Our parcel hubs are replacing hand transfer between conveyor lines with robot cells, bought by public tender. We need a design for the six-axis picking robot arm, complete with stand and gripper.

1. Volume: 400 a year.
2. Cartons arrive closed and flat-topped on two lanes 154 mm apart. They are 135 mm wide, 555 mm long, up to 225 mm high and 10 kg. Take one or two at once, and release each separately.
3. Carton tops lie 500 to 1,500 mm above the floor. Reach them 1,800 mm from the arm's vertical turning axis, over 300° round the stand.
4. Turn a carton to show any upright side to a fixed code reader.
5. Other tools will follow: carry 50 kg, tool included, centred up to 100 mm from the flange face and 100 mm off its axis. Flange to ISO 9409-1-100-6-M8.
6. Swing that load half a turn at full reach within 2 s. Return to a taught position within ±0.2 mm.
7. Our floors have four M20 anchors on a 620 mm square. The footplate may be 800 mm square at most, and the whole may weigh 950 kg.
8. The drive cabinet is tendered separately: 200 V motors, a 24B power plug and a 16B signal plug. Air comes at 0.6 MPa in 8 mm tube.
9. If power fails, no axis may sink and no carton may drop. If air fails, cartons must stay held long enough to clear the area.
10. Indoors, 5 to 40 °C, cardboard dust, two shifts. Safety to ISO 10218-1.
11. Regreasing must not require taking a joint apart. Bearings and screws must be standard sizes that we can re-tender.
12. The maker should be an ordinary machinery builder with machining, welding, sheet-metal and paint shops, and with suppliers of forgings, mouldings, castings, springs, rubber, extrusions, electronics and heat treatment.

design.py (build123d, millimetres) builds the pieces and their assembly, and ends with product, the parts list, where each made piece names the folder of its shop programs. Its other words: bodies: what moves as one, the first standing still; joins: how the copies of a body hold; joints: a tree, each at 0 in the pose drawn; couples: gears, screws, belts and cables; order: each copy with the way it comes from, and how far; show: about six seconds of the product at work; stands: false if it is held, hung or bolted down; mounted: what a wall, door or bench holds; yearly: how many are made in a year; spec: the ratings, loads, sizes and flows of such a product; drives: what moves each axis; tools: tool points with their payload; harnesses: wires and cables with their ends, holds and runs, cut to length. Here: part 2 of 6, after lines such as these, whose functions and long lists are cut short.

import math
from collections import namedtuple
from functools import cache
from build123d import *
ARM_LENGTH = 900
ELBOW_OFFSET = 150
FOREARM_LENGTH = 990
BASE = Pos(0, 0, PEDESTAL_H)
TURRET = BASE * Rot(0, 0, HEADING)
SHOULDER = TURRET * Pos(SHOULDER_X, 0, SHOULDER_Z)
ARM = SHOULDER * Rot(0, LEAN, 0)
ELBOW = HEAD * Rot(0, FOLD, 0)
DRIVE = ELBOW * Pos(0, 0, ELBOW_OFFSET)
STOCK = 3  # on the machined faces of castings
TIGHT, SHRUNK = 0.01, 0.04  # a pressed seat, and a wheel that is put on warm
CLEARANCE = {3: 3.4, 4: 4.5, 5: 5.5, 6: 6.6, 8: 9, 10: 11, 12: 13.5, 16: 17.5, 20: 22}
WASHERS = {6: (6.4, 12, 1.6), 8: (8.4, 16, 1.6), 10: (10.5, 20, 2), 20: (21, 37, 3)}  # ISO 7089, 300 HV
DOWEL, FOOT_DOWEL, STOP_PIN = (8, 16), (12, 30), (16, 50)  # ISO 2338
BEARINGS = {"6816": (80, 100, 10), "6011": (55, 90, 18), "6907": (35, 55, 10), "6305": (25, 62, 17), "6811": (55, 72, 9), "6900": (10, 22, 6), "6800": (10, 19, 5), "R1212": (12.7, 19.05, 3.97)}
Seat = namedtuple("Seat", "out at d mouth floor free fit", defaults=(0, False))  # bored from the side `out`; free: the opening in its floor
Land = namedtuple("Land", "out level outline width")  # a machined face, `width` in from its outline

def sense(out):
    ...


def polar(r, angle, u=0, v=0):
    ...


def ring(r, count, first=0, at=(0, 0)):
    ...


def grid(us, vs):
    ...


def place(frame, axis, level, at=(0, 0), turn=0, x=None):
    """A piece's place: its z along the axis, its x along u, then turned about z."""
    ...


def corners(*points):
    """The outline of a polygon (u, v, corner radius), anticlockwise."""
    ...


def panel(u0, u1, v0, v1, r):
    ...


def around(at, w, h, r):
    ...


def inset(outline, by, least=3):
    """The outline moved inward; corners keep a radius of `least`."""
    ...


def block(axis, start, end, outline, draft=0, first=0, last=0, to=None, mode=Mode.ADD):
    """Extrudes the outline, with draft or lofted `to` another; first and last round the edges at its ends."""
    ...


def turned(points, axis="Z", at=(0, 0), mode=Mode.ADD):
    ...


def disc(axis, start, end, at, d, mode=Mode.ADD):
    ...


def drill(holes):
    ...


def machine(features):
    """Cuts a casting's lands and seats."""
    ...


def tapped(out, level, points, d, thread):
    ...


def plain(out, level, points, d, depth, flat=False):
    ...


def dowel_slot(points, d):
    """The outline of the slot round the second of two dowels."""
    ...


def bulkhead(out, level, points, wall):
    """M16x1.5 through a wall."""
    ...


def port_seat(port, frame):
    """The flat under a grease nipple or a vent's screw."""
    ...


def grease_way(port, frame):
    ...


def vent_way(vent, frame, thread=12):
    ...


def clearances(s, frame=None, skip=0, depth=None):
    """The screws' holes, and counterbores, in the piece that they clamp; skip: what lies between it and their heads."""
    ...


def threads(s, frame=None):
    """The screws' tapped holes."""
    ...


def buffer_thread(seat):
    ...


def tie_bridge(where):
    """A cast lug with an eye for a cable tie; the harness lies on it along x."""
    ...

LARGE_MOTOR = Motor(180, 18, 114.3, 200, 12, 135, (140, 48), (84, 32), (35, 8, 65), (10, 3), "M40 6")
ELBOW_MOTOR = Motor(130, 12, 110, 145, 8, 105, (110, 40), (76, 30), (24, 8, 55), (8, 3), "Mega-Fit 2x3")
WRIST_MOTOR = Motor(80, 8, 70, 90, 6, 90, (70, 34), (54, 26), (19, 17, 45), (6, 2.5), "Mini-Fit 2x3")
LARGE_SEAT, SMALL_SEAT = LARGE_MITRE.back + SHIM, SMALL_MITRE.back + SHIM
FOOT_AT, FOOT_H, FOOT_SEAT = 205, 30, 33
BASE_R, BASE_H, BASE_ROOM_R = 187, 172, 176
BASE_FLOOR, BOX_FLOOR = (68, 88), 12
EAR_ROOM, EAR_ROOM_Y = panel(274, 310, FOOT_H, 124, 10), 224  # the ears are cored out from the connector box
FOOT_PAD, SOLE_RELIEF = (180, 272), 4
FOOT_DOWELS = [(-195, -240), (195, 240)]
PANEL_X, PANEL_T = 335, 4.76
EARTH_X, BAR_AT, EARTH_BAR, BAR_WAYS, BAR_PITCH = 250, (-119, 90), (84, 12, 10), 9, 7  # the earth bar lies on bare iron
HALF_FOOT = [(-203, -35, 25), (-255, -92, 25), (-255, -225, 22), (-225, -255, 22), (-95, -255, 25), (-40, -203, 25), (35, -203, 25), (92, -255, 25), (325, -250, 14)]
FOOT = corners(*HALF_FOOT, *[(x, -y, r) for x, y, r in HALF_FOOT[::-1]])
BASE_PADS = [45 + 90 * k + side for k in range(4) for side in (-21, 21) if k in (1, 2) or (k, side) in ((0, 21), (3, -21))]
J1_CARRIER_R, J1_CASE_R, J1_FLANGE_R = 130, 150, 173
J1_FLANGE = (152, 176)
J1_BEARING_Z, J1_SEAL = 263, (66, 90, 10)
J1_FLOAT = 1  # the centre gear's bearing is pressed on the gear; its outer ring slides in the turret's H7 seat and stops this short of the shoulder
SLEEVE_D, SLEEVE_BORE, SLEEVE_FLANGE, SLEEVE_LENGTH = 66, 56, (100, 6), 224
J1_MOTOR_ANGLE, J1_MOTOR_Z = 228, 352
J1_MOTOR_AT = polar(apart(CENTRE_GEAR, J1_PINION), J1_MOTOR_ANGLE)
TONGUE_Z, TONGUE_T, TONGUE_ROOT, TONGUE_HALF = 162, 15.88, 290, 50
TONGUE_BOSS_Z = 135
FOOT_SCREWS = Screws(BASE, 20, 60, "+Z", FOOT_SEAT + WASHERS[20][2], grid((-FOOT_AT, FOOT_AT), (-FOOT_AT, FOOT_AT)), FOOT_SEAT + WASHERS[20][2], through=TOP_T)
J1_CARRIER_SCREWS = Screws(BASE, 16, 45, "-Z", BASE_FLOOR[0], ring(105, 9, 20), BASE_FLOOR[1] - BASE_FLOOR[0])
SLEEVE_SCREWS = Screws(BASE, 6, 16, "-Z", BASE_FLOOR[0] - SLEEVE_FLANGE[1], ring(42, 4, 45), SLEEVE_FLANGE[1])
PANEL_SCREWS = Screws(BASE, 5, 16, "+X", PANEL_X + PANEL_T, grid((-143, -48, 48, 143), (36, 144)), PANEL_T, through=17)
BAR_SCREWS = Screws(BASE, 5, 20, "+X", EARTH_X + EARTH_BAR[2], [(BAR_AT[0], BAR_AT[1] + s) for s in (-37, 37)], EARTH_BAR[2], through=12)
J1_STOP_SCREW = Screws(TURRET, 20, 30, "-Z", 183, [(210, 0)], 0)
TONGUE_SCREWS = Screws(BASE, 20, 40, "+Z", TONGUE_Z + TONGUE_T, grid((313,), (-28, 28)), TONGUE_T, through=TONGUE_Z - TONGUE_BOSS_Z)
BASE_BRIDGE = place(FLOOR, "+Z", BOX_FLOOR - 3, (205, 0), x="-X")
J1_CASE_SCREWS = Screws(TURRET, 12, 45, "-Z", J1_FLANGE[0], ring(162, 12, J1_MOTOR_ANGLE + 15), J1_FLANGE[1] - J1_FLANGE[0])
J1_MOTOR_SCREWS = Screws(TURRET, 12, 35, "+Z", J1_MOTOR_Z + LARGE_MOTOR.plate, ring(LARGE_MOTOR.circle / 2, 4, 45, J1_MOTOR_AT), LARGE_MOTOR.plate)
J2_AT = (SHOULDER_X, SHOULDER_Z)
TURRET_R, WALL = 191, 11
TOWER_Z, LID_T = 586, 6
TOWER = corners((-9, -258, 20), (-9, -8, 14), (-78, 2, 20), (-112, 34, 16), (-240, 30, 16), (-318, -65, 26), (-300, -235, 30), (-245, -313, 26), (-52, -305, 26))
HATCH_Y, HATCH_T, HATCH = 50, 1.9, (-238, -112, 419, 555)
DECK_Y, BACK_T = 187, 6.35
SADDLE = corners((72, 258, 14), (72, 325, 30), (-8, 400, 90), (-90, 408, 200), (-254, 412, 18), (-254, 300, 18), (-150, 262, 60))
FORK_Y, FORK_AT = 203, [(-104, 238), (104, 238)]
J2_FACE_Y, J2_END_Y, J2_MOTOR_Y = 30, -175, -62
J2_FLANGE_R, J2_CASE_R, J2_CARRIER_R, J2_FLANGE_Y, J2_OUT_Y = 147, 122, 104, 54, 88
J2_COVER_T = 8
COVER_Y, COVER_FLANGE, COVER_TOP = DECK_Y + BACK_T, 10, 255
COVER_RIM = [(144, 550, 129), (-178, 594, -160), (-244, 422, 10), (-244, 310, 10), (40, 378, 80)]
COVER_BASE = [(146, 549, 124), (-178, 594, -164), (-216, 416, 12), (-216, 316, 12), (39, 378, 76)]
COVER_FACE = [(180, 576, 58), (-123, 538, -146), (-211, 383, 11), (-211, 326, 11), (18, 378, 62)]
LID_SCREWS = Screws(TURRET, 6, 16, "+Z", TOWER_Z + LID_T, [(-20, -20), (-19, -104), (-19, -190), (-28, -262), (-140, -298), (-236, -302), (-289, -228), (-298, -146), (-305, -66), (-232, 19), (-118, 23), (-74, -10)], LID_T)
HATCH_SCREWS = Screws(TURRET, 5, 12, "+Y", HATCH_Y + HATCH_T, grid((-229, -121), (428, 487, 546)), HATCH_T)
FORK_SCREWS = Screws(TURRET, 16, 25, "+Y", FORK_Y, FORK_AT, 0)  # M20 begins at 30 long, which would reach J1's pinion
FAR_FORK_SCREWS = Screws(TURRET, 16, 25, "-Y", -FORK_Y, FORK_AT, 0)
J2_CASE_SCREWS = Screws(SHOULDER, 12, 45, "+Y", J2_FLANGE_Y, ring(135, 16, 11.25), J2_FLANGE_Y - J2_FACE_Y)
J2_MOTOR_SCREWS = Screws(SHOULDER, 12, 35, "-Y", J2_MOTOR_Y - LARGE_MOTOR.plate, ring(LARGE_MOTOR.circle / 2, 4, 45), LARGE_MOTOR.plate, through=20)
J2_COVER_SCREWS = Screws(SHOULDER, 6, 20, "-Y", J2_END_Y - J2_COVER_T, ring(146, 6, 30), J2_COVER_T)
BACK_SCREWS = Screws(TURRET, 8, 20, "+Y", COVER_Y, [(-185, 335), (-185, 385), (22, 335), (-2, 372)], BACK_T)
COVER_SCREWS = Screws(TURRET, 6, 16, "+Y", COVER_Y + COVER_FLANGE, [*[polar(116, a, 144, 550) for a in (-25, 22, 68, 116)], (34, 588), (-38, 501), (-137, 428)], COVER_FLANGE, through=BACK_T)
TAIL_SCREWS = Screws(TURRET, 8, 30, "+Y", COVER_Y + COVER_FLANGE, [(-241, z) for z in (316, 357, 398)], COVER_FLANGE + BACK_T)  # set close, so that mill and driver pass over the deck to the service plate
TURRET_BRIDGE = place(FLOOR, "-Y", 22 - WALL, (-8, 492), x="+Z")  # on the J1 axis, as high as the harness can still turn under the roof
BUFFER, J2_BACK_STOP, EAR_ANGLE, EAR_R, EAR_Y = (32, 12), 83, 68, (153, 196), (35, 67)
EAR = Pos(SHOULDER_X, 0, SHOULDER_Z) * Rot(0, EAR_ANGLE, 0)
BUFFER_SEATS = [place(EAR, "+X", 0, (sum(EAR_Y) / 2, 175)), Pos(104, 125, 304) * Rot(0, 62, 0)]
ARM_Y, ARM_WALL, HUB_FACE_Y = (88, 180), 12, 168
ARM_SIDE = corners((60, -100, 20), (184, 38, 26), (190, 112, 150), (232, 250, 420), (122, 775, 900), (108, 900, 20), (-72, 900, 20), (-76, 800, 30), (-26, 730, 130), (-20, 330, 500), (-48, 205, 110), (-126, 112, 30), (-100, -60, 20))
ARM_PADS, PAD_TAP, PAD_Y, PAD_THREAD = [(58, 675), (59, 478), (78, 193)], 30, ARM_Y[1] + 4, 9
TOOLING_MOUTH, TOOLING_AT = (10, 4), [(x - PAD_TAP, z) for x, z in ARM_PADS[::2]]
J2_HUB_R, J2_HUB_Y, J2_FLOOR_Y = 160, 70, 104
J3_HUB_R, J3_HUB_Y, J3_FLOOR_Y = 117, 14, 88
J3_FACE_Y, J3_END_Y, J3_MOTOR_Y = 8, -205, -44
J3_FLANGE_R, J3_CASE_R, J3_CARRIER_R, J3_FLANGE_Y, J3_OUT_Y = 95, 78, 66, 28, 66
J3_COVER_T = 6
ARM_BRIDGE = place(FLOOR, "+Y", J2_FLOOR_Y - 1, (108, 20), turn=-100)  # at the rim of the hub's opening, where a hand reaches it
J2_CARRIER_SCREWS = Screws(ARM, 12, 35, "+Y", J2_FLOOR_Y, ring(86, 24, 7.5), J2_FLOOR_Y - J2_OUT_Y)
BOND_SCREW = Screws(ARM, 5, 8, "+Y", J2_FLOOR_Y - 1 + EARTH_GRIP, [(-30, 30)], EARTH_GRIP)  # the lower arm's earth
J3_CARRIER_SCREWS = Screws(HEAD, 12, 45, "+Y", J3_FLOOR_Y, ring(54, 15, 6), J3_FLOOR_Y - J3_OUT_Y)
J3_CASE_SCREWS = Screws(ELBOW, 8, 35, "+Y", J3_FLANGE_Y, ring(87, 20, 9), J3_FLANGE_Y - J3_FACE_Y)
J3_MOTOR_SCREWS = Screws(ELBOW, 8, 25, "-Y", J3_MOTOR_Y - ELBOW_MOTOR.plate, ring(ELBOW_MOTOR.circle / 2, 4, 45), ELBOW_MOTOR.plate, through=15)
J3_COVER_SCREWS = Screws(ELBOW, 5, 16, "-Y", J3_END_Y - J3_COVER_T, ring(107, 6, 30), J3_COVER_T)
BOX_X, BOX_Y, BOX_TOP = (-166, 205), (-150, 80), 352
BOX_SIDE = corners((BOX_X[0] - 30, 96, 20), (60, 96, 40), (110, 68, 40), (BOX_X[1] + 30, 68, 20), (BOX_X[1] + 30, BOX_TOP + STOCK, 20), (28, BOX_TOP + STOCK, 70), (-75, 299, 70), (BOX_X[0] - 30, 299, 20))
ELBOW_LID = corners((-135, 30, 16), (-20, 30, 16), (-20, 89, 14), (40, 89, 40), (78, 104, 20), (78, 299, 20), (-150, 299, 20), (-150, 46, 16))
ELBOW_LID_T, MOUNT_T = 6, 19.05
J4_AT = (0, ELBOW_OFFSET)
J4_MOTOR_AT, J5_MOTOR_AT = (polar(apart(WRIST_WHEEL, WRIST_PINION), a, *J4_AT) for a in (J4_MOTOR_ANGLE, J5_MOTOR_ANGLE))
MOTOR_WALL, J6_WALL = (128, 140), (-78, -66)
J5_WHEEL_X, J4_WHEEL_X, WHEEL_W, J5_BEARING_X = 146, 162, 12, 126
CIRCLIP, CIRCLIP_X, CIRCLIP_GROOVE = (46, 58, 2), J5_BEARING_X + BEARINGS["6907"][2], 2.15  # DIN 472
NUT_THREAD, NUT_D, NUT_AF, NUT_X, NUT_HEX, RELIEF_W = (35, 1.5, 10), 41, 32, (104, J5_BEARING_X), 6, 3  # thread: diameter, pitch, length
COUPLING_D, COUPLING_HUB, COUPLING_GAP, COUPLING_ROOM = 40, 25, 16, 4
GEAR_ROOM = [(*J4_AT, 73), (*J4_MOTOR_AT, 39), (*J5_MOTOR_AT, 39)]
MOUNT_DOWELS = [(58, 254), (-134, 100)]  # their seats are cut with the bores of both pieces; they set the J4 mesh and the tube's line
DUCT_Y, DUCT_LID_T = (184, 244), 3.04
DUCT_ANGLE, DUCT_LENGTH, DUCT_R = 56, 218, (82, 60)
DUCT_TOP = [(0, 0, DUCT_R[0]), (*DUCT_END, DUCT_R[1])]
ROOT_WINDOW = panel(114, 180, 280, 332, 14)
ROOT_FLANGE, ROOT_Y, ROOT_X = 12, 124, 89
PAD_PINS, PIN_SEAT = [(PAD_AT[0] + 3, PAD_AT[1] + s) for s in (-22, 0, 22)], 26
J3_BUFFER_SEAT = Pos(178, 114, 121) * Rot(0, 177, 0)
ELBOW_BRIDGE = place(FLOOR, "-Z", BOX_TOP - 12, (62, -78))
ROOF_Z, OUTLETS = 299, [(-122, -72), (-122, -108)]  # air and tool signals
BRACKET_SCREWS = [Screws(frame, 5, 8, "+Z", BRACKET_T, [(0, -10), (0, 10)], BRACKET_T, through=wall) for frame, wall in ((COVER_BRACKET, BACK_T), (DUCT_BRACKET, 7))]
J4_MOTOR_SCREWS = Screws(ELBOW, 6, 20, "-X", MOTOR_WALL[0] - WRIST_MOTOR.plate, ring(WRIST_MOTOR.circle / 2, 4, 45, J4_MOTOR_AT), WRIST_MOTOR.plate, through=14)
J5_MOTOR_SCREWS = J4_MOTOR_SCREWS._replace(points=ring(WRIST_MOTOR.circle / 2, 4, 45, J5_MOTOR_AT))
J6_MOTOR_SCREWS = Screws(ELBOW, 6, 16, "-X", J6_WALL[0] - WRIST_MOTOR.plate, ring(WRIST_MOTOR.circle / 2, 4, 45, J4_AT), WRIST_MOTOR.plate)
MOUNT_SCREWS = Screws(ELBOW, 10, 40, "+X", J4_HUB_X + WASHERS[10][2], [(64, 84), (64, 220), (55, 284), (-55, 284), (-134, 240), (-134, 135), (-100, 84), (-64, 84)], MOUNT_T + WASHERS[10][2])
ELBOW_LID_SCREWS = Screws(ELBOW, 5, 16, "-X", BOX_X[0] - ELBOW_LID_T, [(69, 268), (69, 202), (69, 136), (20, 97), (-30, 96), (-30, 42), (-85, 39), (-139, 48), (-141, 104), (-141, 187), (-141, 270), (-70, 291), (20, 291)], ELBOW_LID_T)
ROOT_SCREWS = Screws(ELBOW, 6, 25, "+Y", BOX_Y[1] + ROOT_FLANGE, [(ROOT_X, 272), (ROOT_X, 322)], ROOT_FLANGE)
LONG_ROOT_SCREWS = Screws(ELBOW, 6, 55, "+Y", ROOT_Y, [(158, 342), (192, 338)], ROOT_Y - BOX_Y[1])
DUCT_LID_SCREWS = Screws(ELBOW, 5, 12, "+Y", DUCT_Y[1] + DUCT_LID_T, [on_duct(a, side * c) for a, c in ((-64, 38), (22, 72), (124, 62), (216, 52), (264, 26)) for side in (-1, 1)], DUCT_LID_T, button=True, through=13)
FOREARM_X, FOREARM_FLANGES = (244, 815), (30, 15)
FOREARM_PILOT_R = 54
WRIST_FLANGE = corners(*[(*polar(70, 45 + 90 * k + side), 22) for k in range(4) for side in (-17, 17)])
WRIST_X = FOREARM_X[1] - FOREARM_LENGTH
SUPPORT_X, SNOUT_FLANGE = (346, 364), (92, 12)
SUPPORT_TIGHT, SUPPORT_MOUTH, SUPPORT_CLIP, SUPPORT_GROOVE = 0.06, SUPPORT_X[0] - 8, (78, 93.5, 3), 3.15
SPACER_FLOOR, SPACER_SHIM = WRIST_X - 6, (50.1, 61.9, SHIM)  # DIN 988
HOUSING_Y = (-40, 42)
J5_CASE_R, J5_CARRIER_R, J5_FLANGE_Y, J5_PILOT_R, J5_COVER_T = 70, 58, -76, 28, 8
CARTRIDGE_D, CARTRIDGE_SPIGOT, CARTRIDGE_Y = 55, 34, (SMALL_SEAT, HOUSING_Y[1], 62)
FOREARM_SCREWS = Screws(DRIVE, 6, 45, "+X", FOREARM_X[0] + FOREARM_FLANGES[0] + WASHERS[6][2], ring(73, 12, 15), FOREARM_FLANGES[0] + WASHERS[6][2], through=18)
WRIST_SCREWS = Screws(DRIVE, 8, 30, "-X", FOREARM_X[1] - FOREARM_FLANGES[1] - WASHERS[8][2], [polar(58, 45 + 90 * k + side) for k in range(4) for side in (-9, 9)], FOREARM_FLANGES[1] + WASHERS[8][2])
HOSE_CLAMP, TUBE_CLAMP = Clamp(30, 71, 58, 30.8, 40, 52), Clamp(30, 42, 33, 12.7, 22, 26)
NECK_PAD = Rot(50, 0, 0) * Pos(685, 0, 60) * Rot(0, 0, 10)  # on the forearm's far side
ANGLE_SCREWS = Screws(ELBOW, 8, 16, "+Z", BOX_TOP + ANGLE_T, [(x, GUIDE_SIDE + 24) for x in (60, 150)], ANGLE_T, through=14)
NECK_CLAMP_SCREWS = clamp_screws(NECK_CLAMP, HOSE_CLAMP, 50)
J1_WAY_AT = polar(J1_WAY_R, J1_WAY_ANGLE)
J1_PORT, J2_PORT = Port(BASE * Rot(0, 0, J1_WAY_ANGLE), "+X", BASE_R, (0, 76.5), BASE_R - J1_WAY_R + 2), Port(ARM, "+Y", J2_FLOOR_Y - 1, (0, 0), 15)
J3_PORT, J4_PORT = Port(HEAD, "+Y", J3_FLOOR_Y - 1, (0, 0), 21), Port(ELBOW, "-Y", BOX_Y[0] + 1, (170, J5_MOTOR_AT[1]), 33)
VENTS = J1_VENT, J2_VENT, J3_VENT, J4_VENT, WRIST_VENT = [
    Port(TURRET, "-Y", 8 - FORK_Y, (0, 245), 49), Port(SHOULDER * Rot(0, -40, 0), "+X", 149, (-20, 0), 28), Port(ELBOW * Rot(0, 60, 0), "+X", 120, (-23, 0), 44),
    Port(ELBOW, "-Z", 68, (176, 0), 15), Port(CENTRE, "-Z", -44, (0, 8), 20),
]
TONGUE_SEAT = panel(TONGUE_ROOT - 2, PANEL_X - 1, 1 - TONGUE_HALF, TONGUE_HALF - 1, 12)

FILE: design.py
BASE_FEATURES = [
    Land("-Z", 0, inset(FOOT, -3), 260),
    Seat("-Z", (0, 0), 250, BASE_FLOOR[0] - STOCK, BASE_FLOOR[0], SLEEVE_D - 2 * STOCK),
    Seat("+Z", (0, 0), 2 * J1_CARRIER_R, BASE_FLOOR[1] + 7, BASE_FLOOR[1], SLEEVE_D - 2 * STOCK, True),
    Seat("+Z", (0, 0), SLEEVE_D, BASE_FLOOR[1], BASE_FLOOR[0] - 1, 0, True),
    Land("+Z", TONGUE_Z, panel(TONGUE_ROOT - 10, PANEL_X + 8, -TONGUE_HALF - 1, TONGUE_HALF + 1, 17), 32),
    Land("+X", EARTH_X, around((BAR_AT[0] + 2, BAR_AT[1]), 28, EARTH_BAR[0] + 4, 8.5), 16),
]
BASE_DOWEL_DEPTH = FOOT_DOWEL[1] / 2 + 2
BASE_DOWEL, BASE_SLOT = plain("-Z", 0, FOOT_DOWELS[:1], FOOT_DOWEL[0], BASE_DOWEL_DEPTH), dowel_slot(FOOT_DOWELS, FOOT_DOWEL[0])
JACK_HOLES = [(x * a, y * b) for x, y in grid((-1, 1), (-1, 1)) for a, b in ((168, 236), (236, 168)) if x < 0 or a < b]
STOP_PADS = [(-1, corners((163, -158, 9), (197, -210, 9), (262, -168, 9), (228, -116, 9))), (1, corners((163, 158, 9), (228, 116, 9), (262, 168, 9), (197, 210, 9)))]
BASE_HOLES = [
    *plain("-Z", 0, FOOT_SCREWS.points, CLEARANCE[20], FOOT_SEAT + 1),
    *tapped("+Z", FOOT_SEAT, JACK_HOLES, 16, FOOT_SEAT + 4), *tapped("-X", HALF_FOOT[1][0], [(-FOOT_AT, 13)], 6, 10),
    *tapped("+Z", 45, [polar(7 * s, a + 90, *polar(208, a)) for a in BASE_PADS for s in (-1, 1)], 6, 12),
    *tapped("+Z", 178, [(205, -186), (205, 186), (312, -72)], 12, 16),
    *clearances(J1_CARRIER_SCREWS), *threads(SLEEVE_SCREWS), *threads(PANEL_SCREWS), *threads(BAR_SCREWS), *threads(TONGUE_SCREWS),
    *grease_way(J1_PORT, BASE), *plain("+Z", BASE_FLOOR[1], [J1_WAY_AT], 5, BASE_FLOOR[1] - J1_PORT.at[1]),
]


@cache
def base_casting():
    with BuildPart() as base:
        block("Z", -STOCK, FOOT_H, FOOT, draft=2, last=8)
        turned([(0, 20), (BASE_R + 14, 20), (BASE_R + 14, FOOT_H - 1), (BASE_R + 2, FOOT_H + 1, 10), (BASE_R, BASE_H, 3), (0, BASE_H)])
        block("X", 60, PANEL_X, corners((-165, 5, 4), (165, 5, 4), (163, 160, 16), (-163, 160, 16)))  # connector box
        block("Y", -238, 238, corners((258, 10, 12), (324, 10, 12), (322, 148, 14), (262, 148, 14)), first=10, last=10)  # ears
        block("Z", 150, TONGUE_Z + STOCK, TONGUE_SEAT)
        for side, pad in STOP_PADS:
            block("Z", 138, 150, panel(250, 312, *sorted((side * 186, side * 226)), 5), mode=Mode.SUBTRACT)
            block("Z", 140, 178, pad, draft=2, last=5)
            block("Z", 20, 141, panel(150, 262, *sorted((side * 120, side * 176)), 12))
        block("Z", 150, 178, [(312, -72, 19)], draft=3, last=4)
        for angle in BASE_PADS:
            block("Z", 20, 45, corners(*[(*polar(across, angle + 90, *polar(r, angle)), 7) for r, across in ((180, 20), (180, -20), (224, -20), (224, 20))]), draft=6, last=3)
        for x, y in JACK_HOLES:  # each foot screw shares a raised seat with its jacking holes
            block("Z", 20, FOOT_SEAT, [(math.copysign(FOOT_AT, x), math.copysign(FOOT_AT, y), 19.5), (x, y, 15)])
        top, under = BASE_FLOOR[1] + 7, BASE_FLOOR[0] - STOCK
        turned([(0, BASE_FLOOR[1] + STOCK), (J1_CARRIER_R - STOCK, BASE_FLOOR[1] + STOCK), (J1_CARRIER_R - STOCK, top), (142, top), (152, 84, 4), (BASE_ROOM_R, 84, 8), (BASE_ROOM_R, 190), (0, 190)], mode=Mode.SUBTRACT)
        turned([(0, -10), (BASE_ROOM_R, -10), (BASE_ROOM_R - 2, under + 4, 10), (124, under + 4), (120, under), (0, under)], mode=Mode.SUBTRACT)
        disc("Z", 50, 100, (0, 0), SLEEVE_D - 2 * STOCK, Mode.SUBTRACT)
        block("Z", BOX_FLOOR, 149, panel(BASE_R + 2, PANEL_X - 14, -152, 152, 16), first=4, last=8, mode=Mode.SUBTRACT)
        block("X", 100, 220, panel(-110, 110, BOX_FLOOR, 66, 12), mode=Mode.SUBTRACT)  # cable way under the reducer
        block("Y", -EAR_ROOM_Y, EAR_ROOM_Y, EAR_ROOM, first=6, last=6, mode=Mode.SUBTRACT)
        block("Z", BOX_FLOOR - 2, 151, panel(EARTH_X - 12, EARTH_X + STOCK, -156, BAR_AT[0] + 12, 3))  # rib for the earth bar
        block("Z", TONGUE_BOSS_Z, 151, TONGUE_SEAT)
        tie_bridge(BASE_BRIDGE)
        port_seat(J1_PORT, BASE)
        with BuildPart(mode=Mode.SUBTRACT):  # it stands on four pads, and on the rim that shuts its room
            block("Z", -10, SOLE_RELIEF, around((0, 0), 800, 800, 10))
            disc("Z", -11, 10, (0, 0), 2 * BASE_R, Mode.SUBTRACT)
            for x, y in grid((-1, 1), (-1, 1)):
                block("Z", -11, 10, panel(*sorted(x * a for a in FOOT_PAD), *sorted(y * a for a in FOOT_PAD), 12), mode=Mode.SUBTRACT)
        block("X", 300, 350, panel(-134, 134, 45, 135, 12), mode=Mode.SUBTRACT)
    return base.part


def make_base():
    with BuildPart() as base:
        add(base_casting())
        machine(BASE_FEATURES)
        drill(BASE_HOLES + BASE_DOWEL)
        block("Z", -1, BASE_DOWEL_DEPTH, BASE_SLOT, mode=Mode.SUBTRACT)
    return base.part


# ---------------------------------------------------------------- turret
J1_CEILING = J1_BEARING_Z - 1
J1_SHOULDER_Z = J1_BEARING_Z + BEARINGS["6816"][2] + J1_FLOAT
J1_SEAL_Z = J1_SHOULDER_Z + 2
HATCH_BOSS = panel(HATCH[0] - 6, HATCH[1] + 6, 385, HATCH[3] + 10, 12)
DECK_WINDOW = panel(-165, -25, 318, 392, 22)
TURRET_FEATURES = [
    Land("-Z", J1_FLANGE[1], [(0, 0, TURRET_R + 2)], 46),
    Seat("-Z", (0, 0), 2 * J1_CASE_R, J1_FLANGE[1], J1_FLANGE[1] + 27, 0, True),
    Seat("-Z", (0, 0), BEARINGS["6816"][1], J1_CEILING, J1_SHOULDER_Z, J1_SEAL[1] - 2 * STOCK, True),
    Seat("-Z", (0, 0), J1_SEAL[1], J1_SHOULDER_Z, J1_SEAL_Z + J1_SEAL[2], 74, True),
    Land("+Z", TOWER_Z, inset(TOWER, -2), 26),
    Land("+Z", J1_MOTOR_Z, panel(J1_MOTOR_AT[0] - 91, J1_MOTOR_AT[0] + 91, J1_MOTOR_AT[1] - 91, J1_MOTOR_AT[1] + 91, 26), 50),
    Seat("+Z", J1_MOTOR_AT, LARGE_MOTOR.spigot, J1_MOTOR_Z, J1_MOTOR_Z - 6, 92, True),
    Land("+Y", J2_FACE_Y, [(*J2_AT, 151)], 32),
    Seat("+Y", J2_AT, 2 * J2_CASE_R, J2_FACE_Y, J2_FACE_Y - 27, 0, True),
    Land("+Y", HATCH_Y, panel(HATCH[0] - 9, HATCH[1] + 9, HATCH[2] - 6.5, HATCH[3] + 13, 26), 30),
    Land("-Y", J2_END_Y, [(*J2_AT, 157)], 22),
    Land("-Y", J2_MOTOR_Y, [(*J2_AT, 126)], 74),
    Seat("-Y", J2_AT, LARGE_MOTOR.spigot, J2_MOTOR_Y, J2_MOTOR_Y + 21, 0, True),
]
TURRET_HOLES = [
    *threads(J1_CASE_SCREWS), *threads(J1_MOTOR_SCREWS), *threads(LID_SCREWS), *threads(HATCH_SCREWS), *threads(BACK_SCREWS), *threads(TAIL_SCREWS),
    *threads(J2_CASE_SCREWS, TURRET), *threads(J2_MOTOR_SCREWS, TURRET), *threads(J2_COVER_SCREWS, TURRET),
    *threads(FORK_SCREWS), *threads(FAR_FORK_SCREWS), *vent_way(J1_VENT, TURRET), *vent_way(J2_VENT, TURRET),
    *tapped("+Z", 738, [(48, -45), (78, -45)], 10, 16),
    *tapped("+Y", 26, [(-36, 535), (-14, 532), (-16, 508)], 8, 10), *plain("+Y", 26, [(-12, 476)], 25, 8),  # for the zeroing gauge
    *threads(J1_STOP_SCREW), *[h for at in BUFFER_SEATS for h in buffer_thread(at)],
]


@cache
def turret_casting():
    low, cut = J1_FLANGE[1] - STOCK, Mode.SUBTRACT
    column = corners((-40, 250, 20), (232, 250, 20), (290, 560, 40), (-40, 560, 20))
    with BuildPart(mode=Mode.PRIVATE) as ear:
        block("Y", -5, EAR_Y[1], corners((-70, 120, 4), (0, 140, 2), (0, EAR_R[1], 4), (-32, EAR_R[1], 10)), first=3)
        disc("Y", J2_FACE_Y + STOCK, 80, (0, 0), 2 * EAR_R[0], cut)
    with BuildPart(mode=Mode.PRIVATE) as post:
        block("Z", 0, -50, [(0, 0, BUFFER[0] / 2 + 3)], draft=-8)
    with BuildPart() as turret:
        turned([(0, low), (TURRET_R, low), (TURRET_R, 240, 30), (154, 277, 20), (0, 277)])
        block("Y", -125, 62, corners((130, 182, 10), (196, 182, 30), (246, 232, 50), (250, 345, 40), (130, 345, 20)), first=9, last=9)  # nose
        block("Z", J1_STOP_SCREW.level, 225, [(*J1_STOP_SCREW.points[0], 21)])
        disc("Z", 170, J1_STOP_SCREW.level, J1_STOP_SCREW.points[0], 34, cut)
        block("Y", J2_END_Y + 8, 22, column, first=18, last=14)
        block("Y", -20, 22, panel(-120, -10, 380, 560, 8), last=4)  # its wall runs on to the service plate
        turned([(0, J2_FACE_Y + STOCK), (149, J2_FACE_Y + STOCK), (155, J2_END_Y - STOCK), (0, J2_END_Y - STOCK)], "Y", J2_AT)
        block("Y", -75, -15, corners((22, 650, 8), (140, 650, 8), (112, 738, 10), (28, 738, 10)), first=6, last=6)  # lifting pad
        block("Y", -20, DECK_Y, SADDLE)
        add([EAR * ear.part, BUFFER_SEATS[1] * post.part])
        block("Z", 312, TOWER_Z + STOCK, inset(TOWER, 6), to=TOWER, first=12)
        turned([(0, 191), (54, 191, 10), (62, 290, 20), (118, 316), (0, 316)], "Z", J1_MOTOR_AT)
        block("Y", 0, HATCH_Y + STOCK, HATCH_BOSS)
        block("Y", 5, 26, corners((-48, 445, 34), (40, 445, 8), (40, 566, 8), (-48, 566, 6)), last=2)
        for side in (-1, 1):
            block("Y", side * 100, side * (FORK_Y - 8), panel(-110, 110, 220, 258, 8), last=5)
            for at in FORK_AT:
                block("Y", side * 100, side * FORK_Y, [(*at, 16.5)])
                block("Y", side * 100, side * (FORK_Y - 3), panel(at[0] - 20, at[0] + 20, 216, 268, 9), last=4)
        # Rooms: the column, the tower, the deck's duct, the J2 motor, and the two gear rooms.
        with BuildPart(mode=cut):
            block("Y", J2_END_Y + 8 + WALL, 22 - WALL, corners((-45, 288, 12), (226, 288, 12), (270, 520, 12), (-45, 520, 12)), first=8, last=8)
            block("Y", J2_END_Y + 8 + WALL, 22 - WALL, panel(-106, 8, 370, 560 - WALL, 14), first=8, last=8)
            block("Y", -112, 22 - WALL - 2, corners((110, 216, 10), (218, 216, 16), (235, 240, 20), (224, 300, 4), (110, 300, 4)), first=6, last=6)
            disc("Z", 200, J1_CEILING + 14, (0, 0), 2 * (J1_CASE_R + 15), cut)
            turned([(0, 40), (149, 40), (149, -66), (0, -66)], "Y", J2_AT, cut)
            turned([(0, 280), (60, 280), (128, 324), (128, J1_MOTOR_Z + STOCK + 1), (0, J1_MOTOR_Z + STOCK + 1)], "Z", J1_MOTOR_AT, cut)
        with BuildPart(mode=cut):
            block("Z", 326, TOWER_Z - 16, inset(TOWER, 16), to=inset(TOWER, 11), first=2)
            block("Z", 300, J1_MOTOR_Z + STOCK, panel(J1_MOTOR_AT[0] - 89, J1_MOTOR_AT[0] + 89, J1_MOTOR_AT[1] - 89, J1_MOTOR_AT[1] + 89, 25), mode=cut)
        block("Z", TOWER_Z - 30, TOWER_Z + 10, inset(TOWER, 20), mode=cut)
        block("Y", -42, DECK_Y - 24, corners((56, 290, 10), (56, 322, 20), (-12, 388, 70), (-90, 397, 150), (-226, 400, 10), (-226, 312, 10), (-150, 290, 40)), mode=cut)
        block("Y", 100, DECK_Y + 10, DECK_WINDOW, mode=cut)
        block("Y", 0, HATCH_Y + 10, panel(HATCH[0] + 18, HATCH[1] - 18, HATCH[2] + 16, HATCH[3] - 16, 12), mode=cut)
        motor = J2_MOTOR_Y - STOCK
        turned([(0, motor), (123, motor), (127, motor + 4), (137, motor + 4, 4), (138, J2_END_Y - 10), (0, J2_END_Y - 10)], "Y", J2_AT, cut)
        turned([(0, 40), (J2_CASE_R - STOCK, 40), (J2_CASE_R - STOCK, 6), (J2_CASE_R + 3, 2), (J2_CASE_R + 3, J2_MOTOR_Y + 20, 4), (LARGE_MOTOR.spigot / 2 - STOCK, J2_MOTOR_Y + 20), (LARGE_MOTOR.spigot / 2 - STOCK, -80), (0, -80)], "Y", J2_AT, cut)
        seal, race = J1_SEAL[1] / 2 - STOCK, BEARINGS["6816"][1] / 2 - STOCK
        disc("Z", 270, 296, (0, 0), 116)
        turned([(0, 160), (J1_CASE_R - STOCK, 160), (J1_CASE_R - STOCK, 199), (J1_CASE_R + 2, 202), (J1_CASE_R + 2, J1_CEILING, 12), (race, J1_CEILING), (race, 270), (seal, 270), (seal, 283), (37, 283), (37, 320), (0, 320)], mode=cut)
        turned([(0, 205), (44, 205, 10), (46, J1_MOTOR_Z), (0, J1_MOTOR_Z)], "Z", J1_MOTOR_AT, cut)
        disc("Z", J1_MOTOR_Z - 3, J1_MOTOR_Z + 12, J1_MOTOR_AT, LARGE_MOTOR.spigot - 2 * STOCK, cut)
        tie_bridge(TURRET_BRIDGE)
        port_seat(J2_VENT, TURRET)
    return turret.part


def make_turret():
    with BuildPart() as turret:
        add(turret_casting())
        machine(TURRET_FEATURES)
        drill(TURRET_HOLES)
    return turret.part


TOWER_LID_FEATURES = [Land("-Z", TOWER_Z, inset(TOWER, -12), 150)]
TOWER_LID_HOLES = [*clearances(LID_SCREWS), *tapped("+Z", 640, [(-165, -150)], 8, 9)]


@cache
def tower_lid_casting():
    top = TOWER_Z + LID_T
    humps = [(panel(-250, -98, -270, -30, 16), panel(-236, -112, -256, -42, 12), 640), (corners((-284, -274, 40), (-160, -274, 16), (-160, -28, 16), (-284, -28, 16)), panel(-244, -214, -260, -42, 12), 664), (panel(-220, -130, -50, 28, 14), panel(-213, -137, -46, 20, 12), 612)]
    with BuildPart() as lid:
        block("Z", TOWER_Z - STOCK, top, TOWER, draft=3, last=2)
        for foot, crown, height in humps:
            block("Z", top - 2, height, foot, to=crown, last=7)
        for at in ((-62, -87), (-52, -24), (-282, -189), (-282, -127)):
            block("Z", top - 2, top + 5, [(*at, 8)], draft=8, last=2)
        for foot, crown, height in humps[:2]:
            block("Z", TOWER_Z - STOCK - 1, height - 6, inset(foot, 5), to=inset(crown, 6), last=3, mode=Mode.SUBTRACT)
        block("Z", TOWER_Z - STOCK - 1, humps[2][2] - 6, panel(-212, -138, -50, 12, 9), draft=8, last=3, mode=Mode.SUBTRACT)
    return lid.part


def make_tower_lid():
    with BuildPart() as lid:
        add(tower_lid_casting())
        machine(TOWER_LID_FEATURES)
        drill(TOWER_LID_HOLES)
    return lid.part


COVER_PADS = ring(29, 4, 0, (-36, 358))
CABLE_COVER_FEATURES = [Land("-Y", COVER_Y, inset(COVER_RIM, -16), 80)]

CABLE_COVER_HOLES = [
    *clearances(COVER_SCREWS), *clearances(TAIL_SCREWS, depth=COVER_FLANGE),
    *plain("+Y", COVER_TOP, COVER_SCREWS.points[:4], 19, COVER_TOP - COVER_SCREWS.level, flat=True), *tapped("+Y", COVER_TOP + 2, COVER_PADS, 6, 11),
]


def cover_tail(y):
    """Cuts away what lies beyond the slope of the cable cover's tail."""
    block("Z", 280, 450, corners((-300, y - 52, 5), (-80, y, 200), (40, y + 0.5, 5), (40, y + 40, 5), (-300, y + 40, 5)), mode=Mode.SUBTRACT)


@cache
def cable_cover_casting():
    with BuildPart() as cover:
        block("Y", COVER_Y + 4, COVER_TOP, COVER_BASE, to=COVER_FACE, last=8)
        cover_tail(COVER_TOP)
        ledge = corners((-160, 408, 8), (-80, 436, 150), (64, 602, 8), (30, 632, 8), (-160, 470, 8))
        block("Y", COVER_Y + COVER_FLANGE - 1, COVER_TOP + 5, ledge, draft=-10, mode=Mode.SUBTRACT)
        block("Y", COVER_Y - STOCK, COVER_Y + COVER_FLANGE, COVER_RIM, draft=3, last=3)
        for at in COVER_PADS:
            block("Y", COVER_TOP - 4, COVER_TOP + 2, [(*at, 11)], draft=15)
        with BuildPart(mode=Mode.SUBTRACT):
            room = [(150, 556, 92), (-150, 584, -186), (-206, 386, 10), (-206, 322, 10), (36, 378, 66)]
            block("Y", COVER_Y - STOCK - 1, COVER_TOP - 6, room, to=inset(COVER_FACE, 7, 6), last=4)
            cover_tail(COVER_TOP - 6)
    return cover.part


def make_cable_cover():
    with BuildPart() as cover:
        add(cable_cover_casting())
        machine(CABLE_COVER_FEATURES)
        drill(CABLE_COVER_HOLES)
    return cover.part


# The motor covers stand on z = 0: rim, its thickness, and the dome's (r, z) outside.
J2_COVER = (155, J2_COVER_T, [(138, 8), (132, 34), (102, 82), (74, 116)])
J3_COVER = (114, J3_COVER_T, [(101, 6), (96, 22), (70, 32)])


def motor_cover_casting(rim, t, dome):
    outside = [(*dome[0], 3), *[(*p, 10) for p in dome[1:]], (0, dome[-1][1])]
    inside = [(0, dome[-1][1] - 5), *[(r - 5, z - 3 - 2 * (z == dome[-1][1]), 6) for r, z in dome[:0:-1]], (dome[0][0] - 4, -STOCK)]
    with BuildPart() as cover:
        turned([(rim, -STOCK), (rim - 0.5, t, 2), *outside, *inside])
    return cover.part


def motor_cover_features(rim, t, dome):
    return [Land("-Z", 0, [(0, 0, rim + 2)], 26)]


J2_COVER_AT, J3_COVER_AT = place(SHOULDER, "-Y", J2_END_Y), place(ELBOW, "-Y", J3_END_Y)


def make_j2_motor_cover():
    with BuildPart() as cover:
        add(motor_cover_casting(*J2_COVER))
        machine(motor_cover_features(*J2_COVER))
        drill(clearances(J2_COVER_SCREWS, J2_COVER_AT))
    return cover.part


def make_j3_motor_cover():
    with BuildPart() as cover:
        add(motor_cover_casting(*J3_COVER))
        machine(motor_cover_features(*J3_COVER))
        drill(clearances(J3_COVER_SCREWS, J3_COVER_AT))
    return cover.part


# ---------------------------------------------------------------- lower arm
J3_AT = (0, ARM_LENGTH)
ARM_FEATURES = [
    Seat("-Y", (0, 0), 2 * J2_CARRIER_R, J2_OUT_Y - 6, J2_OUT_Y, 130, True),
    Seat("-Y", J3_AT, 2 * J3_CARRIER_R, J3_OUT_Y - 6, J3_OUT_Y, 70, True),
    Seat("+Y", (0, 0), 192, J2_FLOOR_Y + STOCK, J2_FLOOR_Y, 130),
    Seat("+Y", J3_AT, 128, J3_FLOOR_Y + STOCK, J3_FLOOR_Y, 70),
    *[Land("+Y", PAD_Y, [(x - PAD_TAP, z, 20), (x + PAD_TAP, z, 20)], 20) for x, z in ARM_PADS],
]
TOOLING_HOLES = plain("+Y", PAD_Y, TOOLING_AT, *TOOLING_MOUTH, flat=True)
ARM_HOLES = [
    *clearances(J2_CARRIER_SCREWS), *clearances(J3_CARRIER_SCREWS, ARM),
    *tapped("+Y", PAD_Y, [(x + s, z) for x, z in ARM_PADS for s in (-PAD_TAP, PAD_TAP) if (x + s, z) not in TOOLING_AT], 8, PAD_THREAD),
    *tapped("+Y", PAD_Y, TOOLING_AT, 8, PAD_THREAD + TOOLING_MOUTH[1]),
    *plain("+Y", 122, [(-36, 1043), (-8, 1039), (32, 1040)], 12, 24), *threads(BOND_SCREW), *grease_way(J2_PORT, ARM), *grease_way(J3_PORT, ARM),
]


def hub_rooms(at, carrier_r, skirt_r, out_y, floor_y, room_r, roof, opening_r, relief_r):
    """Hollows a hub of the lower arm: the reducer's side, and the cable room over the floor."""
    pilot, seat = carrier_r - STOCK, out_y - STOCK
    turned([(0, 0), (skirt_r + 1, 0), (skirt_r, out_y - 6, 4), (pilot, out_y - 6), (pilot, seat), (relief_r + 4, seat), (relief_r, out_y + 1), (0, out_y + 1)], "Y", at, Mode.SUBTRACT)
    face = floor_y + STOCK
    turned([(0, floor_y - 1), (relief_r, floor_y - 1), (relief_r + 4, face), (opening_r - 3, face), (opening_r + 1, floor_y - 1), (room_r, floor_y - 1, 6), (room_r - 8, roof, 10), (opening_r, roof, 4), (opening_r, 200), (0, 200)], "Y", at, Mode.SUBTRACT)


@cache
def arm_casting():
    inner, outer = ARM_Y
    with BuildPart(mode=Mode.PRIVATE) as finger:
        block("Y", J2_HUB_Y, 108, panel(BUFFER[1], BUFFER[1] + 36, 135, EAR_R[1], 4), last=6)
        block("Y", EAR_Y[0], J2_HUB_Y + 2, panel(BUFFER[1], BUFFER[1] + 36, *EAR_R, 4), first=2)
    with BuildPart(mode=Mode.PRIVATE) as slot:
        block("Y", 26, 32, [(0, 0, J3_HUB_R + 5)])
        disc("Y", 20, 40, (0, 0), 2 * J3_HUB_R - 6, Mode.SUBTRACT)
        block("Y", 20, 40, corners((0, 0, 1), (*polar(160, 210), 1), (*polar(160, 235), 1)), mode=Mode.INTERSECT)
    with BuildPart() as arm:
        block("Y", inner, outer, inset(ARM_SIDE, -3), to=ARM_SIDE, first=12, last=10)
        block("Y", HUB_FACE_Y, outer + 2, corners((260, -150, 30), (260, 128, 30), (56, 122, 40), (-44, 198, 30), (-200, 198, 30), (-200, -150, 30)), draft=-45, mode=Mode.SUBTRACT)
        turned([(0, J2_HUB_Y), (J2_HUB_R, J2_HUB_Y, 3), (J2_HUB_R - 2, 112, 60), (134, HUB_FACE_Y - 1, 12), (0, HUB_FACE_Y - 1)], "Y")
        block("Y", HUB_FACE_Y - 4, DECK_Y - 3, [(0, 0, 112)], draft=3, last=2)  # collar under the cable cover
        turned([(0, J3_HUB_Y), (J3_HUB_R, J3_HUB_Y, 3), (J3_HUB_R + 2, outer - 1, 6), (0, outer - 1)], "Y", J3_AT)
        block("Y", 72, 122, corners((-130, 70, 10), (-20, 130, 10), (-30, 222, 10), (-114, 200, 12)), first=5, last=6)  # J2 zero lug
        add(Rot(0, EAR_ANGLE + J2_BACK_STOP, 0) * finger.part)
        add(Pos(0, 0, ARM_LENGTH) * slot.part, mode=Mode.SUBTRACT)
        block("Y", 98, 122, corners((75, 985, 10), (38, 1060, 14), (-52, 1060, 14), (-52, 985, 10)), first=4, last=4)  # J3 zero lug
        block("Y", 92, 138, corners((-20, 738, 8), (-20, 800, 8), (-78, 800, 8), (-68, 738, 8)), first=3, last=5)
        for x, z in ARM_PADS:
            block("Y", outer - 2, PAD_Y + STOCK, [(x - PAD_TAP, z, 17), (x + PAD_TAP, z, 17)], draft=25)
        with BuildPart(mode=Mode.SUBTRACT):
            block("Y", inner + ARM_WALL, outer - ARM_WALL, inset(ARM_SIDE, ARM_WALL, 8), first=6, last=6)
            for at in TOOLING_AT:
                block("Y", outer - ARM_WALL + 1, outer - ARM_WALL - 6, [(*at, 12)], draft=20, mode=Mode.SUBTRACT)
            block("Y", HUB_FACE_Y - ARM_WALL, outer, corners((260, -150, 30), (260, 134, 30), (58, 128, 40), (-42, 204, 30), (-200, 204, 30), (-200, -150, 30)), draft=-45, mode=Mode.SUBTRACT)
            disc("Y", 80, J2_FLOOR_Y + 10, (0, 0), 230, Mode.SUBTRACT)
        hub_rooms((0, 0), J2_CARRIER_R, 127, J2_OUT_Y, J2_FLOOR_Y, 132, HUB_FACE_Y - ARM_WALL - 1, 98, 65)
        hub_rooms(J3_AT, J3_CARRIER_R, 100, J3_OUT_Y, J3_FLOOR_Y, 106, outer - ARM_WALL - 1, 66, 35)
        tie_bridge(ARM_BRIDGE)
    return arm.part


def make_lower_arm():
    with BuildPart() as arm:
        add(arm_casting())
        machine(ARM_FEATURES)
        drill(ARM_HOLES)
        drill(TOOLING_HOLES)
    return arm.part


# ---------------------------------------------------------------- elbow housing
ROOT_FOOT, NUT_ROOM = panel(80, 203, 252, 351, 12), NUT_D + 7
J6_SEAT = [Land("-X", J6_WALL[0], panel(-44, 44, ELBOW_OFFSET - 41, ELBOW_OFFSET + 44, 17), 30), Seat("-X", J4_AT, WRIST_MOTOR.spigot, J6_WALL[0], J6_WALL[0] + 5, WRIST_MOTOR.spigot - 10)]
J3_MOTOR_SEAT = Seat("-Y", (0, 0), ELBOW_MOTOR.spigot, J3_MOTOR_Y, J3_MOTOR_Y + 16, 0, True)
ELBOW_FEATURES = [
    Land("+Y", J3_FACE_Y, [(0, 0, 121.6)], 48),
    Seat("+Y", (0, 0), 2 * J3_CASE_R, J3_FACE_Y, J3_FACE_Y - 25, 0, True),
    Land("+Y", BOX_Y[1], panel(20, 210, 226, 360, 26), 70),
    Land("-Y", J3_END_Y, [(0, 0, 118)], 22),
    Land("-Y", J3_MOTOR_Y, [(0, 0, 92)], 40),
    J3_MOTOR_SEAT,
    Land("+X", BOX_X[1], panel(-154, 86, 62, 360, 26), 120),
    Seat("+X", J4_AT, BEARINGS["6907"][1] - TIGHT, MOTOR_WALL[1] + 2, J5_BEARING_X, NUT_ROOM, True),
    Land("-X", BOX_X[0], inset(ELBOW_LID, -4), 44),
    *[Seat("+X", at, WRIST_MOTOR.spigot, MOTOR_WALL[1] + 2, MOTOR_WALL[0] - 1, 0, True) for at in (J4_MOTOR_AT, J5_MOTOR_AT)],
    *J6_SEAT,
    Land("+Z", BOX_TOP, panel(-10, 240, -160, 90, 26), 130),
]
MOTOR_LANDS = [Land("-X", MOTOR_WALL[0], [(*at, 54)], 24) for at in (J4_MOTOR_AT, J5_MOTOR_AT)]
CIRCLIP_SEAT = Land("-X", CIRCLIP_X + CIRCLIP_GROOVE, [(*J4_AT, CIRCLIP[1] / 2)], 2)
ELBOW_DOWELS = plain("+X", BOX_X[1], MOUNT_DOWELS, DOWEL[0], DOWEL[1] / 2 + 1)
RIM_TAPS = [(-125, 272), (-144, 122), (-116, 124)]
BLEND_R = 12  # between the J3 barrel and the box's floor, behind and in front
BARREL_BLENDS = [[(-60, 100, 2), (-125, 100, 2), (-102, 84.5, -BLEND_R), (-98, 50, 2)], [(80, 85, 2), (105, 25, 2), (119.5, 56.5, -BLEND_R), (140, 72, 2)]]
PIN_SEATS = plain("+Y", BOX_Y[1], PAD_PINS, STOP_PIN[0], PIN_SEAT + 1, flat=True)
ELBOW_HOLES = [
    *[h for s in (J3_CASE_SCREWS, J3_MOTOR_SCREWS, J3_COVER_SCREWS, J4_MOTOR_SCREWS, J5_MOTOR_SCREWS, J6_MOTOR_SCREWS, MOUNT_SCREWS, ELBOW_LID_SCREWS, ROOT_SCREWS, LONG_ROOT_SCREWS, ANGLE_SCREWS) for h in threads(s)],
    *tapped("+Y", BOX_Y[1] + 3, RIM_TAPS, 12, 15),
    *tapped("+Y", -20, [(-137, 88), (-121, 86), (-106, 81)], 8, 8), *bulkhead("+Z", ROOF_Z, OUTLETS, WALL), *grease_way(J4_PORT, ELBOW), *vent_way(J3_VENT, ELBOW), *vent_way(J4_VENT, ELBOW),
    *buffer_thread(J3_BUFFER_SEAT),
]


@cache
def elbow_casting():
    cut, (rear, front), (right, left) = Mode.SUBTRACT, BOX_X, BOX_Y
    with BuildPart(mode=Mode.PRIVATE) as lug:  # for the forward buffer
        block("X", -19, 19, corners((-44, -52, 2), (18, -24, 8), (18, 0, 2), (-44, 0, 2)))
    with BuildPart() as elbow:
        block("Y", right, left, BOX_SIDE, first=16, last=12)
        block("X", rear - 30, -40, panel(right, -20, 30, 140, 16))  # cable neck to the J3 motor
        block("X", rear - 30, rear + 20, corners((-30, 89, 4), (40, 89, 40), (66, 99, 3), (66, 112, 3), (-30, 112, 4)))  # rim under the lid's lower edge
        block("Y", 40, left + STOCK, panel(28, 204, 232, 353, 14))  # seat of the duct and the stop pad
        block("Y", 40, left + 3, corners((rear - 20, 106, 4), (-88, 106, 6), (-88, 159, 6), (-145, 159, 6), (-145, 245, 6), (-87, 245, 6), (-87, 295, 6), (rear - 20, 295, 4)), last=2)  # raised rim
        block("X", rear - STOCK, front + STOCK, panel(-300, 300, -300, 500, 10), mode=Mode.INTERSECT)
        turned([(0, J3_FACE_Y + STOCK), (121, J3_FACE_Y + STOCK), (121, -42), (124, -50, 6), (120, -62), (114, J3_END_Y - STOCK), (0, J3_END_Y - STOCK)], "Y")
        for blend in BARREL_BLENDS:
            block("Y", right + 16, J3_FACE_Y + STOCK, blend)
        block("Y", -203, -130, corners((-136, -66, 10), (-70, -86, 10), (-60, 20, 10), (-100, 34, 10), (-136, -6, 14)), first=5, last=8)
        block("Y", -203, -30, corners((-10, -138, 6), (32, -138, 6), (40, -100, 6), (-18, -100, 6)), first=3, last=4)
        add(J3_BUFFER_SEAT * lug.part)
        disc("Y", J3_FACE_Y + STOCK, 100, (0, 0), 244, cut)  # clears the lower arm's head
        with BuildPart(mode=cut):  # motor room
            room = corners((rear + 16, 106, 6), (MOTOR_WALL[0] + 2, 106, 6), (MOTOR_WALL[0] + 2, 288, 6), (180, 288, 8), (180, 340, 8), (32, 340, 60), (-72, 288, 60), (rear + 16, 288, 6))
            block("Y", right + 11, left - 12, room, first=4, last=4)
            block("X", rear + 16, -50, panel(right + 11, -36, 41, 130, 8))
            disc("Y", -50, 100, (0, 0), 262, cut)
            disc("Y", -160, -40, (0, 0), 230, cut)
            block("X", J6_WALL[0] - STOCK, J6_WALL[1], panel(-39, 90, 90, ELBOW_OFFSET + 41, 8), mode=cut)
            for at in (J4_MOTOR_AT, J5_MOTOR_AT):
                disc("X", MOTOR_WALL[0] - STOCK, 140, at, 104, cut)
            disc("X", J5_BEARING_X - 8, 140, J4_AT, 66, cut)
            block("Y", left, left - PIN_SEAT - 7, [(*PAD_PINS[0], 20), (*PAD_PINS[-1], 20)], draft=3, last=4, mode=cut)  # boss for the stop pad's pins
            for at in RIM_TAPS:  # these holes end in bosses, so that the room stays shut
                block("Y", left, left - 23, [(*at, 13)], draft=3, last=3, mode=cut)
        block("X", rear - 10, rear + 20, corners((-131, 49, 8), (-39, 49, 8), (-39, 107, 8), (60, 107, 8), (60, 283, 8), (-131, 283, 8)), mode=cut)
        block("Y", -135, -70, panel(-140, -60, 42, 90, 12), mode=cut)
        block("Y", -24, -15, [(-153, 66, 3), (-153, 80, 3)], mode=cut)  # slot for the zeroing gauge
        block("Y", 60, 100, ROOT_WINDOW, mode=cut)
        block("X", MOTOR_WALL[1] + 2, front + 10, GEAR_ROOM, first=2, mode=cut)
        block("X", MOTOR_WALL[1] + 2, front - 32, panel(-120, -20, 80, 122, 12), mode=cut)
        for at in (J4_MOTOR_AT, J5_MOTOR_AT):
            disc("X", 110, 150, at, WRIST_MOTOR.spigot - 2 * STOCK, cut)
        disc("X", 110, 150, J4_AT, NUT_ROOM, cut)
        disc("X", -50, 50, J4_AT, COUPLING_D + 2 * COUPLING_ROOM, cut)  # trough under the J6 coupling
        disc("X", J5_BEARING_X + STOCK, 150, J4_AT, BEARINGS["6907"][1] - 2 * STOCK, cut)
        disc("X", J6_WALL[0] - 10, J6_WALL[0] + 2, J4_AT, WRIST_MOTOR.spigot - 2 * STOCK, cut)
        disc("X", J6_WALL[0], J6_WALL[1] + 2, J4_AT, WRIST_MOTOR.spigot - 10, cut)
        motor, spigot = J3_MOTOR_Y - STOCK, ELBOW_MOTOR.spigot / 2 - STOCK
        turned([(0, 20), (J3_CASE_R - STOCK, 20), (J3_CASE_R - STOCK, -14), (J3_CASE_R + 2, -17), (J3_CASE_R + 2, J3_MOTOR_Y + 15, 3), (spigot, J3_MOTOR_Y + 15), (spigot, motor), (89, motor), (93, motor + 4), (107, motor + 4, 4), (105, -180, 10), (100, -190), (100, -220), (0, -220)], "Y", mode=cut)
        tie_bridge(ELBOW_BRIDGE)
        for port in (J4_PORT, J3_VENT):
            port_seat(port, ELBOW)
    return elbow.part


def make_elbow_housing():
    with BuildPart() as elbow:
        add(elbow_casting())
        machine(ELBOW_FEATURES + MOTOR_LANDS)
        disc("X", CIRCLIP_X, CIRCLIP_SEAT.level, J4_AT, CIRCLIP[1], Mode.SUBTRACT)
        drill(ELBOW_HOLES + ELBOW_DOWELS + PIN_SEATS)
    return elbow.part


ELBOW_LID_FEATURES = [Land("+X", BOX_X[0], inset(ELBOW_LID, -10), 117)]


@cache
def elbow_lid_casting():
    face, cap, crown = BOX_X[0] - ELBOW_LID_T, panel(-92, 58, 104, 260, 12), panel(-76, 46, 116, 242, 10)
    with BuildPart() as lid:
        block("X", BOX_X[0] + STOCK, face, ELBOW_LID, draft=3, last=2)
        block("X", face + 2, -252, cap, to=crown, last=6)
        block("X", BOX_X[0] + STOCK + 1, -247, inset(cap, 4), to=inset(crown, 5), last=3, mode=Mode.SUBTRACT)
    return lid.part


def make_elbow_lid():
    with BuildPart() as lid:
        add(elbow_lid_casting())
        machine(ELBOW_LID_FEATURES)
        drill(clearances(ELBOW_LID_SCREWS))
    return lid.part


DUCT_FEATURES = [Land("+Y", DUCT_Y[1], inset(DUCT_TOP, -5), 30), Land("-Y", BOX_Y[1], inset(ROOT_FOOT, -14), 62)]
DUCT_HOLES = [*threads(DUCT_LID_SCREWS), *clearances(ROOT_SCREWS), *clearances(LONG_ROOT_SCREWS), *threads(BRACKET_SCREWS[1], ELBOW), *tapped("+Y", ROOT_SCREWS.level, [(ROOT_X, 297)], 6, ROOT_FLANGE + 2)]


@cache
def duct_casting():
    (floor, top), cut = DUCT_Y, Mode.SUBTRACT
    with BuildPart() as duct:
        turned([(0, floor), (133, floor, 2), (131, floor + 12, 10), (DUCT_R[0] - 2, top - 6), (0, top - 6)], "Y")
        block("Y", floor + 1, top + STOCK, inset(DUCT_TOP, -4), to=DUCT_TOP)
        block("Y", BOX_Y[1] - STOCK, BOX_Y[1] + ROOT_FLANGE, ROOT_FOOT, last=3)
        block("Y", BOX_Y[1] + 4, ROOT_Y, panel(104, 202, 256, 350, 12), last=5)
        block("Y", ROOT_Y - 26, top - 6, panel(105, 198, 258, 338, 20), to=panel(80, 172, 140, 236, 40))
        block("Y", floor + 7, top - 10, inset(DUCT_TOP, 5), first=4, mode=cut)
        turned([(0, floor - 5), (64, floor - 5), (64, floor + 7), (116, floor + 7), (116, floor + 13), (76, top - 13), (0, top - 13)], "Y", mode=cut)
        block("Y", top - 12, top + 10, inset(DUCT_TOP, 15), mode=cut)
        block("Y", ROOT_Y - 20, top - 14, panel(113, 190, 266, 322, 14), to=panel(88, 166, 152, 232, 32), mode=cut)
        block("Y", BOX_Y[1] - 10, ROOT_Y - 14, ROOT_WINDOW, mode=cut)
    return duct.part


def make_elbow_duct():
    with BuildPart() as duct:
        add(duct_casting())
        machine(DUCT_FEATURES)
        drill(DUCT_HOLES)
    return duct.part


# ---------------------------------------------------------------- forearm and wrist
FOREARM_FEATURES = [
    Land("-X", FOREARM_X[0], [(0, 0, 84)], 34),
    Seat("-X", (0, 0), 2 * FOREARM_PILOT_R, FOREARM_X[0], FOREARM_X[0] + 13, 0, True),
    Seat("-X", (0, 0), BEARINGS["6011"][1] - SUPPORT_TIGHT, SUPPORT_MOUTH, SUPPORT_X[1], 80, True),
    Land("+X", FOREARM_X[1], [(0, 0, 74)], 48),
    Seat("+X", (0, 0), BEARINGS["6305"][1], FOREARM_X[1], FOREARM_LENGTH + SPACER_FLOOR, 50, True),
]
SUPPORT_CLIP_SEAT = Land("+X", SUPPORT_X[0] - SUPPORT_GROOVE, [(0, 0, SUPPORT_CLIP[1] / 2)], 2)
# The flanges are faced under the washers too: side, level, and the radii between which
Collar = namedtuple("Collar", "out level inner outer")
COLLARS = [Collar("+X", FOREARM_X[0] + FOREARM_FLANGES[0], 66.5, 82), Collar("-X", FOREARM_X[1] - FOREARM_FLANGES[1], 48.5, 71)]
FOREARM_BOLTS = [clearances(s, skip=WASHERS[s.d][2]) for s in (FOREARM_SCREWS, WRIST_SCREWS)]
FOREARM_TAPS = [*tapped("+X", FOREARM_X[1], ring(56, 2, 160), 6, FOREARM_FLANGES[1] + 2), *tapped("+Y", 63, grid((409,), (-10, 10)), 6, 7), *tapped("+Y", 58, grid((606, 626, 646), (-10, 10)), 6, 7), *threads(NECK_CLAMP_SCREWS, DRIVE)]


@cache
def forearm_casting():
    (rear, front), (flange, plate), pilot = FOREARM_X, FOREARM_FLANGES, FOREARM_PILOT_R - STOCK
    with BuildPart(mode=Mode.PRIVATE) as pad:  # for the hose clamp
        block("Z", 0, -28, around((0, 0), HOSE_CLAMP.length + 2, HOSE_CLAMP.width + 1, 6), draft=-3)
    with BuildPart(mode=Mode.PRIVATE) as lug:
        block("Y", -14, 14, corners((614, -40, 2), (616, -65, 3), (622, -65, 3), (650, -46, 2)), first=2, last=2)
    with BuildPart() as forearm:
        turned([(0, rear - STOCK), (80, rear - STOCK), (81, rear + 14), (80, rear + flange + STOCK, 1.5), (66, rear + flange + STOCK, 1.5), (62, 353), (59.5, 356), (57, 480, 200), (53, 735, 40), (44, 768, 40), (44, front - 4), (0, front - 4)], "X")
        block("X", front + STOCK, front - plate - STOCK, WRIST_FLANGE, draft=2, last=1.5)
        block("Y", 40, 63, [(409, 0, 25)], draft=8, last=2)
        block("Y", 35, 58, [(606, 0, 25), (646, 0, 25)], draft=8, last=2)
        add([NECK_PAD * pad.part, Rot(37, 0, 0) * lug.part])
        race, mouth, floor = BEARINGS["6011"][1] / 2 - STOCK, SUPPORT_MOUTH, SUPPORT_X[1]
        turned([(0, 220), (pilot, 220), (pilot, 253), (57, 258), (55, mouth - 10, 8), (48, mouth), (race, mouth), (race, floor - STOCK), (40, floor - STOCK), (40, floor + 5), (50, 385, 20), (45, 725, 60), (35, 768, 30), (33, 796, 4), (25, 804), (25, 840), (0, 840)], "X", mode=Mode.SUBTRACT)
    return forearm.part


def make_forearm():
    with BuildPart() as forearm:
        add(forearm_casting())
        machine(FOREARM_FEATURES)
        disc("X", SUPPORT_CLIP_SEAT.level, SUPPORT_X[0], (0, 0), SUPPORT_CLIP[1], Mode.SUBTRACT)
        for c in COLLARS:
            beyond = c.level + sense(c.out) * (STOCK + 1)
            turned([(c.inner, c.level), (c.outer, c.level), (c.outer, beyond), (c.inner, beyond)], "X", mode=Mode.SUBTRACT)
        drill([*FOREARM_BOLTS[0], *FOREARM_BOLTS[1], *FOREARM_TAPS])
    return forearm.part


WRIST_HOUSING_FEATURES = [
    Land("-X", WRIST_X, [(0, 0, 74)], 48),
    Seat("-X", (0, 0), BEARINGS["6305"][1], WRIST_X, -LARGE_SEAT, 54, True),
    Land("-Y", HOUSING_Y[0], [(0, 0, 68)], 44),
    Seat("-Y", (0, 0), 2 * J5_PILOT_R, HOUSING_Y[0], HOUSING_Y[0] + 11, 0, True),
    Land("+Y", HOUSING_Y[1], [(0, 0, 44)], 32),
    Seat("+Y", (0, 0), CARTRIDGE_SPIGOT, HOUSING_Y[1], 22, 0, True),
]
